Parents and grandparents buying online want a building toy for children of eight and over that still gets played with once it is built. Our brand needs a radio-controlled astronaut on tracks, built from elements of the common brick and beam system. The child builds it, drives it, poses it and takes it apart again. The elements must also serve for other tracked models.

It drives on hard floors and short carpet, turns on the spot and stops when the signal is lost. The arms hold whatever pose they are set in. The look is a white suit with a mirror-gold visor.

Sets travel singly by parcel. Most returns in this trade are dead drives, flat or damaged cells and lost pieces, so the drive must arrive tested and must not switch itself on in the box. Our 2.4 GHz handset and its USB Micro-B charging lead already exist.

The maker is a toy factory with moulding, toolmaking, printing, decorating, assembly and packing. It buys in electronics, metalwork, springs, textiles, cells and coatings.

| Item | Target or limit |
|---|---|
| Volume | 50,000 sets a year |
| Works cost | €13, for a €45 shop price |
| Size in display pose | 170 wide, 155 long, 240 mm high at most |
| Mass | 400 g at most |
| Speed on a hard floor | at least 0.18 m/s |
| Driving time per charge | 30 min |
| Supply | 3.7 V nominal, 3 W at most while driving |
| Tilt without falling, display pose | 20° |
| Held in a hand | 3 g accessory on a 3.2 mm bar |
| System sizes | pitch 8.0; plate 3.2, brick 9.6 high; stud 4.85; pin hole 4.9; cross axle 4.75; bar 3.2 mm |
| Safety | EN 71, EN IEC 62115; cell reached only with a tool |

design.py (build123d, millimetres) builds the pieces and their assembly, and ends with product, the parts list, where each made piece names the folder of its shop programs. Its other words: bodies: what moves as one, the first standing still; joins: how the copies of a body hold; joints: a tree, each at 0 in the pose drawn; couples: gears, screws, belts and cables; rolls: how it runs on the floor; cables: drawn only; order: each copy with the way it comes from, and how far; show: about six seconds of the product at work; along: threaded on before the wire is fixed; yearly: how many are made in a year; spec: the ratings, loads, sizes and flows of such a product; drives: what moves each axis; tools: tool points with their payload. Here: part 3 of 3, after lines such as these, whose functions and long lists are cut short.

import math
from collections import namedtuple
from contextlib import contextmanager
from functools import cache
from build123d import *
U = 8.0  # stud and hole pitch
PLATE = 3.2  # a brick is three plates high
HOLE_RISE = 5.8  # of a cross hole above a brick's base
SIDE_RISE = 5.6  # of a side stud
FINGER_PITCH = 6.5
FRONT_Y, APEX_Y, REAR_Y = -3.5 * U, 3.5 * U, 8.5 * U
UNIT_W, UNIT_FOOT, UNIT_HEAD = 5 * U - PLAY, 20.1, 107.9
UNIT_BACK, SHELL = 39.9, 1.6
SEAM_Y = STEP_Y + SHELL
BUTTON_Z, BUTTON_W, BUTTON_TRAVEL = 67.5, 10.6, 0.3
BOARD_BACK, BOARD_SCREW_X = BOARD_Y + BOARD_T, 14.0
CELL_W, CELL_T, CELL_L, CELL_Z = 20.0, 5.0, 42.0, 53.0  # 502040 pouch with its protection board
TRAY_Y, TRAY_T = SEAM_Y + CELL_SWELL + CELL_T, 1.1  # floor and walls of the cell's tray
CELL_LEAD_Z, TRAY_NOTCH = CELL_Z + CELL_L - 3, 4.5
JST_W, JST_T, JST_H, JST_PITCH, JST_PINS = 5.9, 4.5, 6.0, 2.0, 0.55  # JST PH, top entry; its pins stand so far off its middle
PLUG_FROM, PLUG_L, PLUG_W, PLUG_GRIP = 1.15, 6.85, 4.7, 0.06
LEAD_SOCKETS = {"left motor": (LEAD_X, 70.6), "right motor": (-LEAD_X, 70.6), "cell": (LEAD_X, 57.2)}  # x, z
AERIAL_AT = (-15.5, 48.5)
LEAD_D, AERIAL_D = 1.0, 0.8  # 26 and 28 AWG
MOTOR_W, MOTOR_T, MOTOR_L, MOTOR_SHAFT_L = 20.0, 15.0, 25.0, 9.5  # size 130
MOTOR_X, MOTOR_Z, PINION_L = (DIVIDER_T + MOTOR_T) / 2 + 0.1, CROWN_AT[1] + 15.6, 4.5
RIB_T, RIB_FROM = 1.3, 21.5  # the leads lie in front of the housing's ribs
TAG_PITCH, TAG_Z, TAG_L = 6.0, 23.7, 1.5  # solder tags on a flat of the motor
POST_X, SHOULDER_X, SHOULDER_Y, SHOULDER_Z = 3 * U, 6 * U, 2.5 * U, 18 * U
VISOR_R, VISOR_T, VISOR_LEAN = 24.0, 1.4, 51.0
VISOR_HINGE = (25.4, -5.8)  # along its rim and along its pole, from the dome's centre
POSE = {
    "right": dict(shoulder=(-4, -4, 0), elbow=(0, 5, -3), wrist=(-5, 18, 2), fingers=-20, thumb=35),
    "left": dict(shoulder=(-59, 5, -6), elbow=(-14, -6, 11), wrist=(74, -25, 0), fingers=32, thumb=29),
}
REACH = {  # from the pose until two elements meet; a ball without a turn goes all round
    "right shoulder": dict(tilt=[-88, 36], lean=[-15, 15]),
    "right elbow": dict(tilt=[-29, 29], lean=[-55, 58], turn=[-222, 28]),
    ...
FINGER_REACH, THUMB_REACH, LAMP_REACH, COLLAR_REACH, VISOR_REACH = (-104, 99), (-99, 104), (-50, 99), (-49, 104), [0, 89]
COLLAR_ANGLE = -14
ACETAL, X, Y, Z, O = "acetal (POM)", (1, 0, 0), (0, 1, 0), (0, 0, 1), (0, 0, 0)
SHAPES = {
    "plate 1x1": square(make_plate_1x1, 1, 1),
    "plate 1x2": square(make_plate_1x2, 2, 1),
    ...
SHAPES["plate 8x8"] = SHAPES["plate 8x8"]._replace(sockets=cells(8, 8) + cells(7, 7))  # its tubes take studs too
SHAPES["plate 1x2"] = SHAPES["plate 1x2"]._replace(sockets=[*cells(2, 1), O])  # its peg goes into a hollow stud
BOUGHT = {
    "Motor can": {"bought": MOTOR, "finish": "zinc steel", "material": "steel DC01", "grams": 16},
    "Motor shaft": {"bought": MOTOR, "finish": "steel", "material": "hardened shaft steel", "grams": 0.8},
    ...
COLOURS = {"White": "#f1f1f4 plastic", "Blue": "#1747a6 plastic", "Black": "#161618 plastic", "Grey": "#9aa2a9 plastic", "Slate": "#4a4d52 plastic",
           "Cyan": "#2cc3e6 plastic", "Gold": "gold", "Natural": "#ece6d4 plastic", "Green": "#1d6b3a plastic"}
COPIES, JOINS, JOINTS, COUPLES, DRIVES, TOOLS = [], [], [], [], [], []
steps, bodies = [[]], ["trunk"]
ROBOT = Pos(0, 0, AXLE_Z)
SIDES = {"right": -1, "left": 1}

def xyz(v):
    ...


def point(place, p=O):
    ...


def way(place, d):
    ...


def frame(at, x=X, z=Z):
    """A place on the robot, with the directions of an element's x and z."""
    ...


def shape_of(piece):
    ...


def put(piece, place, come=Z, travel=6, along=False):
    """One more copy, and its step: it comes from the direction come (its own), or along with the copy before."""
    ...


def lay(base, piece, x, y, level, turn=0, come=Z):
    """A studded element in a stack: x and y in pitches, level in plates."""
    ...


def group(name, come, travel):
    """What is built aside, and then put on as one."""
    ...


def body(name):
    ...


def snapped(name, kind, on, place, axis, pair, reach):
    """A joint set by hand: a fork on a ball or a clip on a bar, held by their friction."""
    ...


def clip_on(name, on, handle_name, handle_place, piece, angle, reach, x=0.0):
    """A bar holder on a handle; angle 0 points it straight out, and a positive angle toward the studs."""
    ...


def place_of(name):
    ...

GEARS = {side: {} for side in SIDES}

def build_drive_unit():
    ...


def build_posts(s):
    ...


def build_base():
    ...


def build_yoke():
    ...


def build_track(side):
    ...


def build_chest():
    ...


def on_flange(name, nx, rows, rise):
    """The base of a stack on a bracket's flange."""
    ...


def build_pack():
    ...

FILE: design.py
# ---------------------------------------------------------------- helmet: columns from the middle, rows back from the chin
def build_helmet():
    helmet, below = frame((0, 0, SHOULDER_Z - HOLE_RISE + 3 * PLATE)), (0, 0, -1)
    on = lambda *where, **how: lay(helmet, *where, **how)
    forks, lamps, collars = {}, {}, {}
    with group("helmet", Z, 10):
        on("White plate 4x4", 0, 1.5, 0)
        on("White plate 1x6", 0, 2, 1)
        on("White plate 2x6", 0, 3.5, 1)
        on("White plate 1x4", 0, 4, 0, come=below)
        on("White plate 1x6", 0, 4, 2)
        on("White brick 1x6", 0, 4, 3)
        on("White plate 1x6", 0, 4, 6)
        on("White plate 1x8", 0, 4, 7)
        for side, s in SIDES.items():
            chin = on("White rising bracket 1x2", s, 0, 1, 180)
            on("White plate 1x3", 2.5 * s, 3, 0, 90, come=below)
            on("White plate 1x2", 2.5 * s, 2.5, 2, 90)
            on("White slope 2x1", 2.5 * s, 1.5, 3, -90)
            on("White side stud brick", 2.5 * s, 0.5, 0, -90 * s, come=below)
            on("White brick 1x1", 2.5 * s, 3, 3)
            on("White plate 1x2", 2.5 * s, 2.5, 6, 90)
            on("Blue plate 1x3", 3.5 * s, 3, 6, 90, come=below)
            on("White brick 1x3", 3.5 * s, 3, 3, 90, come=below)
            on("White brick 1x3", 3.5 * s, 3, 0, 90, come=below)
            forks[side] = on("White end fork plate", 3 * s, 2, 7, -90 * s)
            on("White plate 1x2", 3 * s, 3, 7)
            on("White slope 2x1", 3.5 * s, 2.5, 8, -90)
            on("White tile 1x1", 2.5 * s, 2, 8)
            on("White brick 1x1", 2.5 * s, 3, 8)
            on("White brick 1x1", 2.5 * s, 3, 11)
            lamps[side] = on("White round handle plate", 3.5 * s, 3, 11, 180)
            on("White roof slope", 3 * s, 3, 12, 90 - 90 * s)
            cheek = helmet * Plane(origin=(s * 3 * U, 0, SIDE_RISE), x_dir=Z, z_dir=(s, 0, 0)).location
            lay(cheek, "White plate 1x2", 0, -0.5 * s, 0, 90)
            lay(cheek, "White plate 1x1", 0, -s, 1)
            lay(cheek, "White curved slope 2x1", 0.5, -s, 1)
            collars[side] = lay(cheek, "White round handle plate", 0, 0, 1, 90 - 90 * s)
            lay(cheek, "Cyan round tile", 0, 0, 2)
        put("White tile 1x6", on_flange(chin, 2, 1, 1) * Pos(U, 0))
        on("White plate 1x8", 0, 4, 8)
        on("White plate 1x8", 0, 4, 9)
        on("White brick 1x4", 0, 4, 10)
        hinge = on("White handle plate", 0, 4, 13, 180)
        on("White plate 1x2", 0, 4, 14)
        for s in (-1, 1):
            on("White plate 1x1", 1.5 * s, 4, 13)
            on("White arch", 3 * s, 4, 10, 90 - 90 * s)
        on("White tile 1x4", 0, 4, 15)
    pivot = place_of(hinge) * Pos(0, U, PLATE / 2) * Rot(0, 0, 180) * Rot(VISOR_LEAN, 0, 0)
    with body("visor"):
        visor = put("Gold visor", pivot * Pos(0, -VISOR_HINGE[0], -VISOR_HINGE[1]), travel=10)
    snapped("visor", "hinge", "trunk", pivot, (-1, 0, 0), (visor, hinge), VISOR_REACH)
    for side, s in SIDES.items():
        clip_on(f"{side} lamp", "trunk", lamps[side], place_of(lamps[side]), "Slate bar holder", 0, LAMP_REACH)
        clip_on(f"{side} nozzle", "trunk", collars[side], place_of(collars[side]), "White bar holder", COLLAR_ANGLE, COLLAR_REACH)
        ball = place_of(forks[side]) * Pos(0, 1.5 * U, PLATE / 2)
        camera = helmet * Pos(s * 5.5 * U, 2 * U, 7 * PLATE)
        with body(f"{side} camera"), group(f"{side} camera", (s, 0, 0), 10):
            arm = lay(camera, "Slate ball plate" if s > 0 else "White ball plate", 0, 0, 0, 90 * s)
            if s > 0:
                lay(camera, "White hanging bracket 1x1", 0, -0.5, 1, 180)
                lay(camera, "Slate plate 1x1", 0, 0.5, 1)
                lay(camera, "Black tile 1x2", 0, 0, 2, 90)
            else:
                lay(camera, "White plate 1x2", 0, 0, 1, 90)
                lens = lay(camera, "White hanging bracket 1x1", 0, -0.5, 2, 180)
                cover = lay(camera, "White hanging bracket 1x1", 0, 0.5, 2, 90)
                lay(camera, "White tile 1x2", 0, 0, 3, 90)
                put("Slate round plate", on_flange(lens, 1, 1, -1))
                put("White tile 1x1", on_flange(cover, 1, 1, -1))
        snapped(f"{side} camera", "ball", "trunk", ball, Y, (arm, forks[side]), REACH[f"{side} camera"])


# ---------------------------------------------------------------- arms
def arm_frames(side, pose):
    """Shoulder, elbow and wrist, each at its ball. Upper arm: y up, studs forward. Forearm and hand: x along them, studs outward."""
    s = SIDES[side]
    shoulder = frame((s * SHOULDER_X, SHOULDER_Y, SHOULDER_Z), X, (0, -1, 0)) * Rot(*pose["shoulder"])
    elbow = shoulder * Plane(origin=(s * 2 * U, -3.5 * U, 0), x_dir=Z, z_dir=(s, 0, 0)).location * Rot(*pose["elbow"])
    wrist = elbow * Pos(3.5 * U, s * 1.5 * U, 0) * Rot(*pose["wrist"])
    return shoulder, elbow, wrist


def build_arm(side):
    s, pose, below = SIDES[side], POSE[side], (0, 0, -1)
    shoulder, elbow, wrist = arm_frames(side, pose)
    bow_under = lambda base, x, y, turn: put("White inverted slope", base * Pos(x * U, y * U) * Rot(0, 0, turn) * Rot(180, 0, 0))
    upper = shoulder * Pos(s * 2 * U, 0, -1.5 * PLATE)
    with body(f"{side} shoulder"), group(f"{side} upper arm", way(shoulder, (s, 0, 0)), 12):
        lay(upper, "White plate 2x2", 0, 0, -2)
        roof = lay(upper, "White rising bracket 2x2", 0, 0.5, -1)
        lay(upper, "White plate 2x2", 0, -1, -1)
        socket = lay(upper, "White fork brick", 0, 0, 0, 90 * s)
        lay(upper, "White plate 2x2", 0, -2, 0)
        bow_under(upper, 0, -2, -90)
        lay(upper, "White plate 1x2", 0, -1.5, 1)
        elbow_fork = lay(upper, "White side fork plate", 0, -2.5, 1, 180)
        lay(upper, "White plate 1x2", 0, -1.5, 2)
        lay(upper, "White curved slope 2x2", 0, -2, 2, -90)
        lay(upper, "White tile 2x2", 0, 0, 3)
        for way_out in (-1, 1):
            lay(on_flange(roof, 2, 2, 1), "White ridge slope", 0.5 * way_out, 0, 0, 90 - 90 * way_out)
    ball = next(c.name for c in COPIES if c.piece == "Grey shoulder ball" and c.place.position.X * s > 0)
    snapped(f"{side} shoulder", "ball", "trunk", frame((s * SHOULDER_X, SHOULDER_Y, SHOULDER_Z)), X, (socket, ball), REACH[f"{side} shoulder"])
    fore = elbow * Pos(U, s * 1.5 * U, -PLATE / 2)
    with body(f"{side} elbow"), group(f"{side} forearm", way(shoulder, (0, -1, 0)), 10):
        lay(fore, "White plate 2x2", 0, 0, -1)
        elbow_ball = lay(fore, "White ball plate", -1, -0.5 * s, 0, 90 + 90 * s)
        lay(fore, "White plate 1x2", -1, 0.5 * s, 0)
        lay(fore, "White plate 1x2", 0.5, 0, 0, 90)
        lay(fore, "White plate 2x2", 0, 0, 1)
        bow_under(fore, 1, 0, 0)
        wrist_fork = lay(fore, "White side fork plate", 1.5, 0, 0, -90)
        bow_under(fore, -1, 0, 180)
        for x in (-1, 1):
            for y in (-0.5, 0.5):
                lay(fore, "White curved slope 2x1", x, y, 1, 90 - 90 * x)
    snapped(f"{side} elbow", "ball", f"{side} shoulder", elbow, (0, -s, 0), (elbow_fork, elbow_ball), REACH[f"{side} elbow"])
    hand = wrist * Pos(1.5 * U, 0, -PLATE / 2)
    with body(f"{side} wrist"), group(f"{side} hand", way(elbow, X), 10):
        lay(hand, "White inverted tile", 0, 0, -1)
        wrist_ball = lay(hand, "White ball plate", -0.5, 0, 0, 90)
        knuckles = lay(hand, "Grey handle plate", 0.5, 0, 0, -90)
        thumb = lay(hand, "Grey round handle plate", -0.5, -0.5 * s, 1, 90 + 90 * s)
        lay(hand, "White plate 1x1", -0.5, 0.5 * s, 1)
        lay(hand, "White plate 1x2", 0.5, 0, 1, 90)
        lay(hand, "White tile 2x2", 0, 0, 2)
    snapped(f"{side} wrist", "ball", f"{side} elbow", wrist, X, (wrist_fork, wrist_ball), REACH[f"{side} wrist"])
    for k in range(3):
        clip_on(f"{side} finger {k + 1}", f"{side} wrist", knuckles, place_of(knuckles), "Grey bar holder", -pose["fingers"], FINGER_REACH, (k - 1) * FINGER_PITCH)
    clip_on(f"{side} thumb", f"{side} wrist", thumb, place_of(thumb), "Grey bar holder", -pose["thumb"], THUMB_REACH)
    TOOLS.append({"on": knuckles, "at": xyz(point(place_of(knuckles), (0, U, 0))), "payload_kg": 0.003})


def grips():
    """Every stud in a socket, axle in a cross hole and pin in a pin hole."""
    key = lambda c, p: tuple(round(v * 5) for v in point(c.place, p) + Vector(0.013, 0.013, 0.013))
    sockets = {key(c, p): c.name for c in COPIES for p in c.shape.sockets}
    found = {(c.name, sockets[key(c, p)]): "press" for c in COPIES for p in c.shape.studs if key(c, p) in sockets}
    for kind, bores, how in (("rod", "crosses", "press"), ("pin", "holes", "snap")):
        places = [(c.name, point(c.place, p), way(c.place, d)) for c in COPIES for p, d in getattr(c.shape, bores)]
        for c in (c for c in COPIES if getattr(c.shape, kind)):
            (start, end), line = getattr(c.shape, kind), way(c.place, X)
            for name, at, axis in places:
                off = at - c.place.position
                if name != c.name and abs(axis.dot(line)) > 0.99 and off.cross(line).length < 0.1 and start - 0.1 < off.dot(line) < end + 0.1:
                    found[c.name, name] = "press" if 0 < off.dot(line) < end - U else how  # a long pin's lip reaches only its last beam
    return [[a, b, how] for (a, b), how in found.items()]


build_drive_unit()
build_posts(-1)
build_base()
build_posts(1)
build_yoke()
for side in SIDES:
    build_track(side)
build_chest()
build_pack()
build_helmet()
for side in SIDES:
    build_arm(side)


@cache
def solid(shape):
    return SHAPES[shape].make()


def copies(piece):
    return [c.place * solid(shape_of(piece)) for c in COPIES if c.piece == piece]


if __name__ == "__main__":
    assembly = Compound(children=[
        *copies("Grey right housing"),  # Grey right housing
        *copies("Gear shaft"),  # Gear shaft
        *copies("Natural output gear"),  # Natural output gear
        *copies("Pilot shaft"),  # Pilot shaft
        *copies("Grey divider"),  # Grey divider
        *copies("Motor can"),  # Motor can
        *copies("Motor shaft"),  # Motor shaft
        *copies("Natural motor pinion"),  # Natural motor pinion
        *copies("Natural crown gear"),  # Natural crown gear
        *copies("Natural middle gear"),  # Natural middle gear
        *copies("Cell"),  # Cell
        *copies("Grey unit lid"),  # Grey unit lid
        *copies("Grey power button"),  # Grey power button
        *copies("Green board"),  # Green board
        *copies("Switch body"),  # Switch body
        *copies("Switch plunger"),  # Switch plunger
        *copies("USB socket"),  # USB socket
        *copies("Accessory socket"),  # Accessory socket
        *copies("Lead socket"),  # Lead socket
        *copies("Lead plug"),  # Lead plug
        *copies("Board screw"),  # Board screw
        *copies("Foam pad"),  # Foam pad
        *copies("Grey left housing"),  # Grey left housing
        *copies("Case screw"),  # Case screw
        *copies("Black pin"),  # Black pin
        *copies("Black half pin"),  # Black half pin
        *copies("White bent beam"),  # White bent beam
        *copies("Black end connector"),  # Black end connector
        *copies("Black axle 5"),  # Black axle 5
        *copies("Black bush"),  # Black bush
        *copies("Black round connector"),  # Black round connector
        *copies("White through connector"),  # White through connector
        *copies("White axle hub"),  # White axle hub
        *copies("White axle connector"),  # White axle connector
        *copies("Black axle 3"),  # Black axle 3
        *copies("White cross block"),  # White cross block
        *copies("White axle block"),  # White axle block
        *copies("Black axle 4"),  # Black axle 4
        *copies("White bush"),  # White bush
        *copies("White half pin"),  # White half pin
        *copies("Black axle 2"),  # Black axle 2
        *copies("Black axle connector"),  # Black axle connector
        *copies("Black axle 7"),  # Black axle 7
        *copies("White round connector"),  # White round connector
        *copies("White cross beam 2"),  # White cross beam 2
        *copies("Black axle 6"),  # Black axle 6
        *copies("Black beam 5"),  # Black beam 5
        *copies("Black axle 12"),  # Black axle 12
        *copies("Slate axle brick"),  # Slate axle brick
        *copies("Grey shoulder ball"),  # Grey shoulder ball
        *copies("White thin cross beam"),  # White thin cross beam
        *copies("Black cross beam 2"),  # Black cross beam 2
        *copies("Black long pin"),  # Black long pin
        *copies("Black beam 3"),  # Black beam 3
        *copies("Black beam 4"),  # Black beam 4
        *copies("Black beam 13"),  # Black beam 13
        *copies("Black tee beam"),  # Black tee beam
        *copies("Black cross beam 3"),  # Black cross beam 3
        *copies("Black sprocket gear"),  # Black sprocket gear
        *copies("Grey axle pin"),  # Grey axle pin
        *copies("Black idler gear"),  # Black idler gear
        *copies("Black track link"),  # Black track link
        *copies("White slope 2x1"),  # White slope 2x1
        *copies("White slope 2x3"),  # White slope 2x3
        *copies("Blue tile 1x3"),  # Blue tile 1x3
        *copies("Blue tile 1x2"),  # Blue tile 1x2
        *copies("White plate 2x3"),  # White plate 2x3
        *copies("White plate 2x2"),  # White plate 2x2
        *copies("White plate 1x3"),  # White plate 1x3
        *copies("White plate 1x2"),  # White plate 1x2
        *copies("White plate 1x5"),  # White plate 1x5
        *copies("White plate 2x6"),  # White plate 2x6
        *copies("White plate 1x6"),  # White plate 1x6
        *copies("White plate 2x4"),  # White plate 2x4
        *copies("White curved slope 3x2"),  # White curved slope 3x2
        *copies("White curved slope 3x1"),  # White curved slope 3x1
        *copies("White right wedge"),  # White right wedge
        *copies("White step slope"),  # White step slope
        *copies("White left wedge"),  # White left wedge
        *copies("Blue plate 1x3"),  # Blue plate 1x3
        *copies("Blue plate 1x2"),  # Blue plate 1x2
        *copies("Grey grille"),  # Grey grille
        *copies("Blue curved slope 2x1"),  # Blue curved slope 2x1
        *copies("White curved slope 2x2"),  # White curved slope 2x2
        *copies("Blue right collar slope"),  # Blue right collar slope
        *copies("Blue left collar slope"),  # Blue left collar slope
        *copies("White tile 1x1"),  # White tile 1x1
        *copies("White plate 1x1"),  # White plate 1x1
        *copies("White rising bracket 1x1"),  # White rising bracket 1x1
        *copies("White tile 2x3"),  # White tile 2x3
        *copies("White ring tile"),  # White ring tile
        *copies("Blue half pin"),  # Blue half pin
        *copies("Black nozzle"),  # Black nozzle
        *copies("Black hose"),  # Black hose
        *copies("White plate 8x8"),  # White plate 8x8
        *copies("White tile 1x6"),  # White tile 1x6
        *copies("White tile 1x4"),  # White tile 1x4
        *copies("White plate 4x4"),  # White plate 4x4
        *copies("White plate 1x4"),  # White plate 1x4
        *copies("White brick 1x6"),  # White brick 1x6
        *copies("White plate 1x8"),  # White plate 1x8
        *copies("White rising bracket 1x2"),  # White rising bracket 1x2
        *copies("White side stud brick"),  # White side stud brick
        *copies("White brick 1x1"),  # White brick 1x1
        *copies("White brick 1x3"),  # White brick 1x3
        *copies("White end fork plate"),  # White end fork plate
        *copies("White round handle plate"),  # White round handle plate
        *copies("White roof slope"),  # White roof slope
        *copies("White curved slope 2x1"),  # White curved slope 2x1
        *copies("Cyan round tile"),  # Cyan round tile
        *copies("White brick 1x4"),  # White brick 1x4
        *copies("White handle plate"),  # White handle plate
        *copies("White arch"),  # White arch
        *copies("Gold visor"),  # Gold visor
        *copies("Slate bar holder"),  # Slate bar holder
        *copies("White bar holder"),  # White bar holder
        *copies("White ball plate"),  # White ball plate
        *copies("White hanging bracket 1x1"),  # White hanging bracket 1x1
        *copies("White tile 1x2"),  # White tile 1x2
        *copies("Slate round plate"),  # Slate round plate
        *copies("Slate ball plate"),  # Slate ball plate
        *copies("Slate plate 1x1"),  # Slate plate 1x1
        *copies("Black tile 1x2"),  # Black tile 1x2
        *copies("White rising bracket 2x2"),  # White rising bracket 2x2
        *copies("White fork brick"),  # White fork brick
        *copies("White inverted slope"),  # White inverted slope
        *copies("White side fork plate"),  # White side fork plate
        *copies("White tile 2x2"),  # White tile 2x2
        *copies("White ridge slope"),  # White ridge slope
        *copies("White inverted tile"),  # White inverted tile
        *copies("Grey handle plate"),  # Grey handle plate
        *copies("Grey round handle plate"),  # Grey round handle plate
        *copies("Grey bar holder"),  # Grey bar holder
    ])


def lead(finish, *way_points, d=LEAD_D):
    return {"d": d, "finish": finish, "through": [["trunk", xyz(point(ROBOT, at)), list(heading)] for at, heading in way_points]}


def leads(name):
    """Both leads of a motor or of the cell. A motor's hang in a loop beside the tray, which lets the lid be laid aside."""
    (x, z), pair, down = LEAD_SOCKETS[name], [], (0, 0, -1)
    s, top, bend = math.copysign(1, x), BOARD_BACK + PLUG_FROM + PLUG_L, 3.2 * LEAD_D
    pins, lane, tags_z = x + s * JST_PINS, s * (UNIT_W / 2 - SHELL - 0.8), MOTOR_Z + TAG_Z
    for k in (1, -1):
        finish = "red rubber" if k == -s else "black rubber"  # red in each plug's pin 1, the cell's plus: the lower pin on the left, the upper on the right
        plug = ((pins, top, z + k * JST_PITCH / 2), Y)
        if name == "cell":  # past the left motor's plug, and in through the tray's notch
            past, beside, y = x - 1.3 - 0.55 * k, CELL_W / 2 + bend + 0.6 - 0.6 * k, TRAY_Y - CELL_T / 2
            ends = [((pins, top + bend + 0.6 - 0.6 * k, z + k + bend + 0.6 - 0.6 * k), Z), ((past, top + 1.8 - 0.5 * k, z + 11), Z), ((past, top + 1.8 - 0.5 * k, z + 18), Z),
                    ((beside, y, CELL_LEAD_Z - k - bend - 0.6), Z), ((CELL_W / 2, y, CELL_LEAD_Z - k), (-1, 0, 0))]
        else:  # down, round and up along the side wall; the lower pin's lead passes under the near tag
            rear, front, low, level = top + 5.6 + 0.6 * k, top - 1.6 - 0.6 * k, z - 14, tags_z - 0.8 + 0.8 * k
            ends = [((pins + s * 0.8, top + bend + 0.6 + 0.6 * k, z + k - bend - 1), down), ((lane, rear, low), down), ((lane, (rear + front) / 2, low - (rear - front) / 2), (0, -1, 0)), ((lane, front, low), Z),
                    ((lane, front, z + 6), Z), ((lane, RIB_FROM - bend - 0.6 - 0.6 * k, level - bend - 0.6), Z), ((lane, RIB_FROM, level), Y), *[((lane, APEX_Y - TAG_PITCH / 2, level), Y)] * (k < 0),
                    ((s * (MOTOR_X + MOTOR_T / 2 + TAG_L - 0.3), APEX_Y - k * TAG_PITCH / 2 - 0.2, tags_z), Y)]
        pair.append(lead(finish, plug, *ends))
    return pair


def aerial():
    """A quarter wave of wire, down into the empty foot of the housing."""
    x, z = AERIAL_AT
    return lead("white rubber", ((x, BOARD_BACK, z), Y), ((x, SEAM_Y + 1.5, z - 4.5), (0, 0, -1)), ((x, SEAM_Y + 1.5, z - 12), (0, 0, -1)), ((x + 4, SEAM_Y + 1.5, z - 16), X), ((x + 14, SEAM_Y + 1.5, z - 16), X), d=AERIAL_D)


def grasp(angle):
    return {f"{side} finger {k}": angle for side in SIDES for k in (1, 2, 3)}


def entry(piece):
    shape = shape_of(piece)
    springy = {"flexible": True} if "fork" in shape else {}  # only its two jaws spring, and pinch the ball with 18 N; the plate or brick is rigid
    return BOUGHT.get(piece) or {"folder": shape.replace(" ", "_"), "material": SHAPES[shape].material, "finish": COLOURS[piece.split()[0]], **springy}


product = {
    "name": "Tracked brick astronaut, radio controlled",
    "yearly": 50000,
    "pieces": {c.piece: entry(c.piece) for c in COPIES},
    "bodies": {name: [c.name for c in COPIES if c.body == name] for name in dict.fromkeys(c.body for c in COPIES)},
    "joins": JOINS + grips(),
    "joints": JOINTS,
    "couples": COUPLES,
    "drives": DRIVES,
    "tools": TOOLS,
    "order": steps[0],
    "rolls": {"along": [0, -1, 0], "wheels": [[name, gear] for side in SIDES for name, gear in GEARS[side]["idlers"].items()], "driven_by": "idler left front"},
    # Rails: VBAT, 3.0 to 4.2 V from the cell through J1 and a 1.5 A resettable fuse, 0.7 A driving and 2 A with both motors stalled.
    #        +3V0, 30 mA from the MCP1700, for the ATtiny1614 and the XN297 radio. VBUS, 5 V from the USB socket, charges the cell with 0.21 A by the TP4054.
    # Motors: 1.1 A stalled until their own PTC trips, each on a DRV8837 bridge of 1.8 A; the right one at M1, the left one at M2. No brakes, encoders or sensors.
    # The button wakes and stops the controller; without the handset's signal it puts the bridges to sleep. Both accessory sockets hang on one AO3400A.
    "cables": [*(cable for name in LEAD_SOCKETS for cable in leads(name)), aerial()],
    "spec": {
        "size": [143, 130, 213],
        "grams": 350,
        "volts": 3.7,
        "watts": 3,
        "run_hours": 0.5,
        "loads": [{"joint": drive["joint"], "newton_metres": drive["peak"]} for drive in DRIVES[:1]],  # a track held by hand
    },
    "show": [
        {"move": {"power button": BUTTON_TRAVEL}, "seconds": 0.2},
        {"move": {"power button": 0}, "light": True, "seconds": 0.2},
        {"move": {"left track": 720, "right track": 720}, "seconds": 1.2, "steady": True},
        {"move": {"right shoulder.turn": -100, "right wrist.turn": 60, "left shoulder.turn": 55, "left wrist.lean": 60, "visor": 70, "right camera.lean": 30, "left camera.lean": -30}, "seconds": 1.2},
        {"move": {"right elbow.lean": 40, "left elbow.lean": -15, **grasp(-60)}, "seconds": 1.0},
        {"move": {"right shoulder.turn": 0, "right elbow.lean": 0, "right wrist.turn": 0, "left shoulder.turn": 0, "left elbow.lean": 0, "left wrist.lean": 0,
                  "visor": 0, "right camera.lean": 0, "left camera.lean": 0, **grasp(0)}, "seconds": 1.2},
        {"move": {"left track": 0, "right track": 0}, "seconds": 1.2, "steady": True},
    ],
}
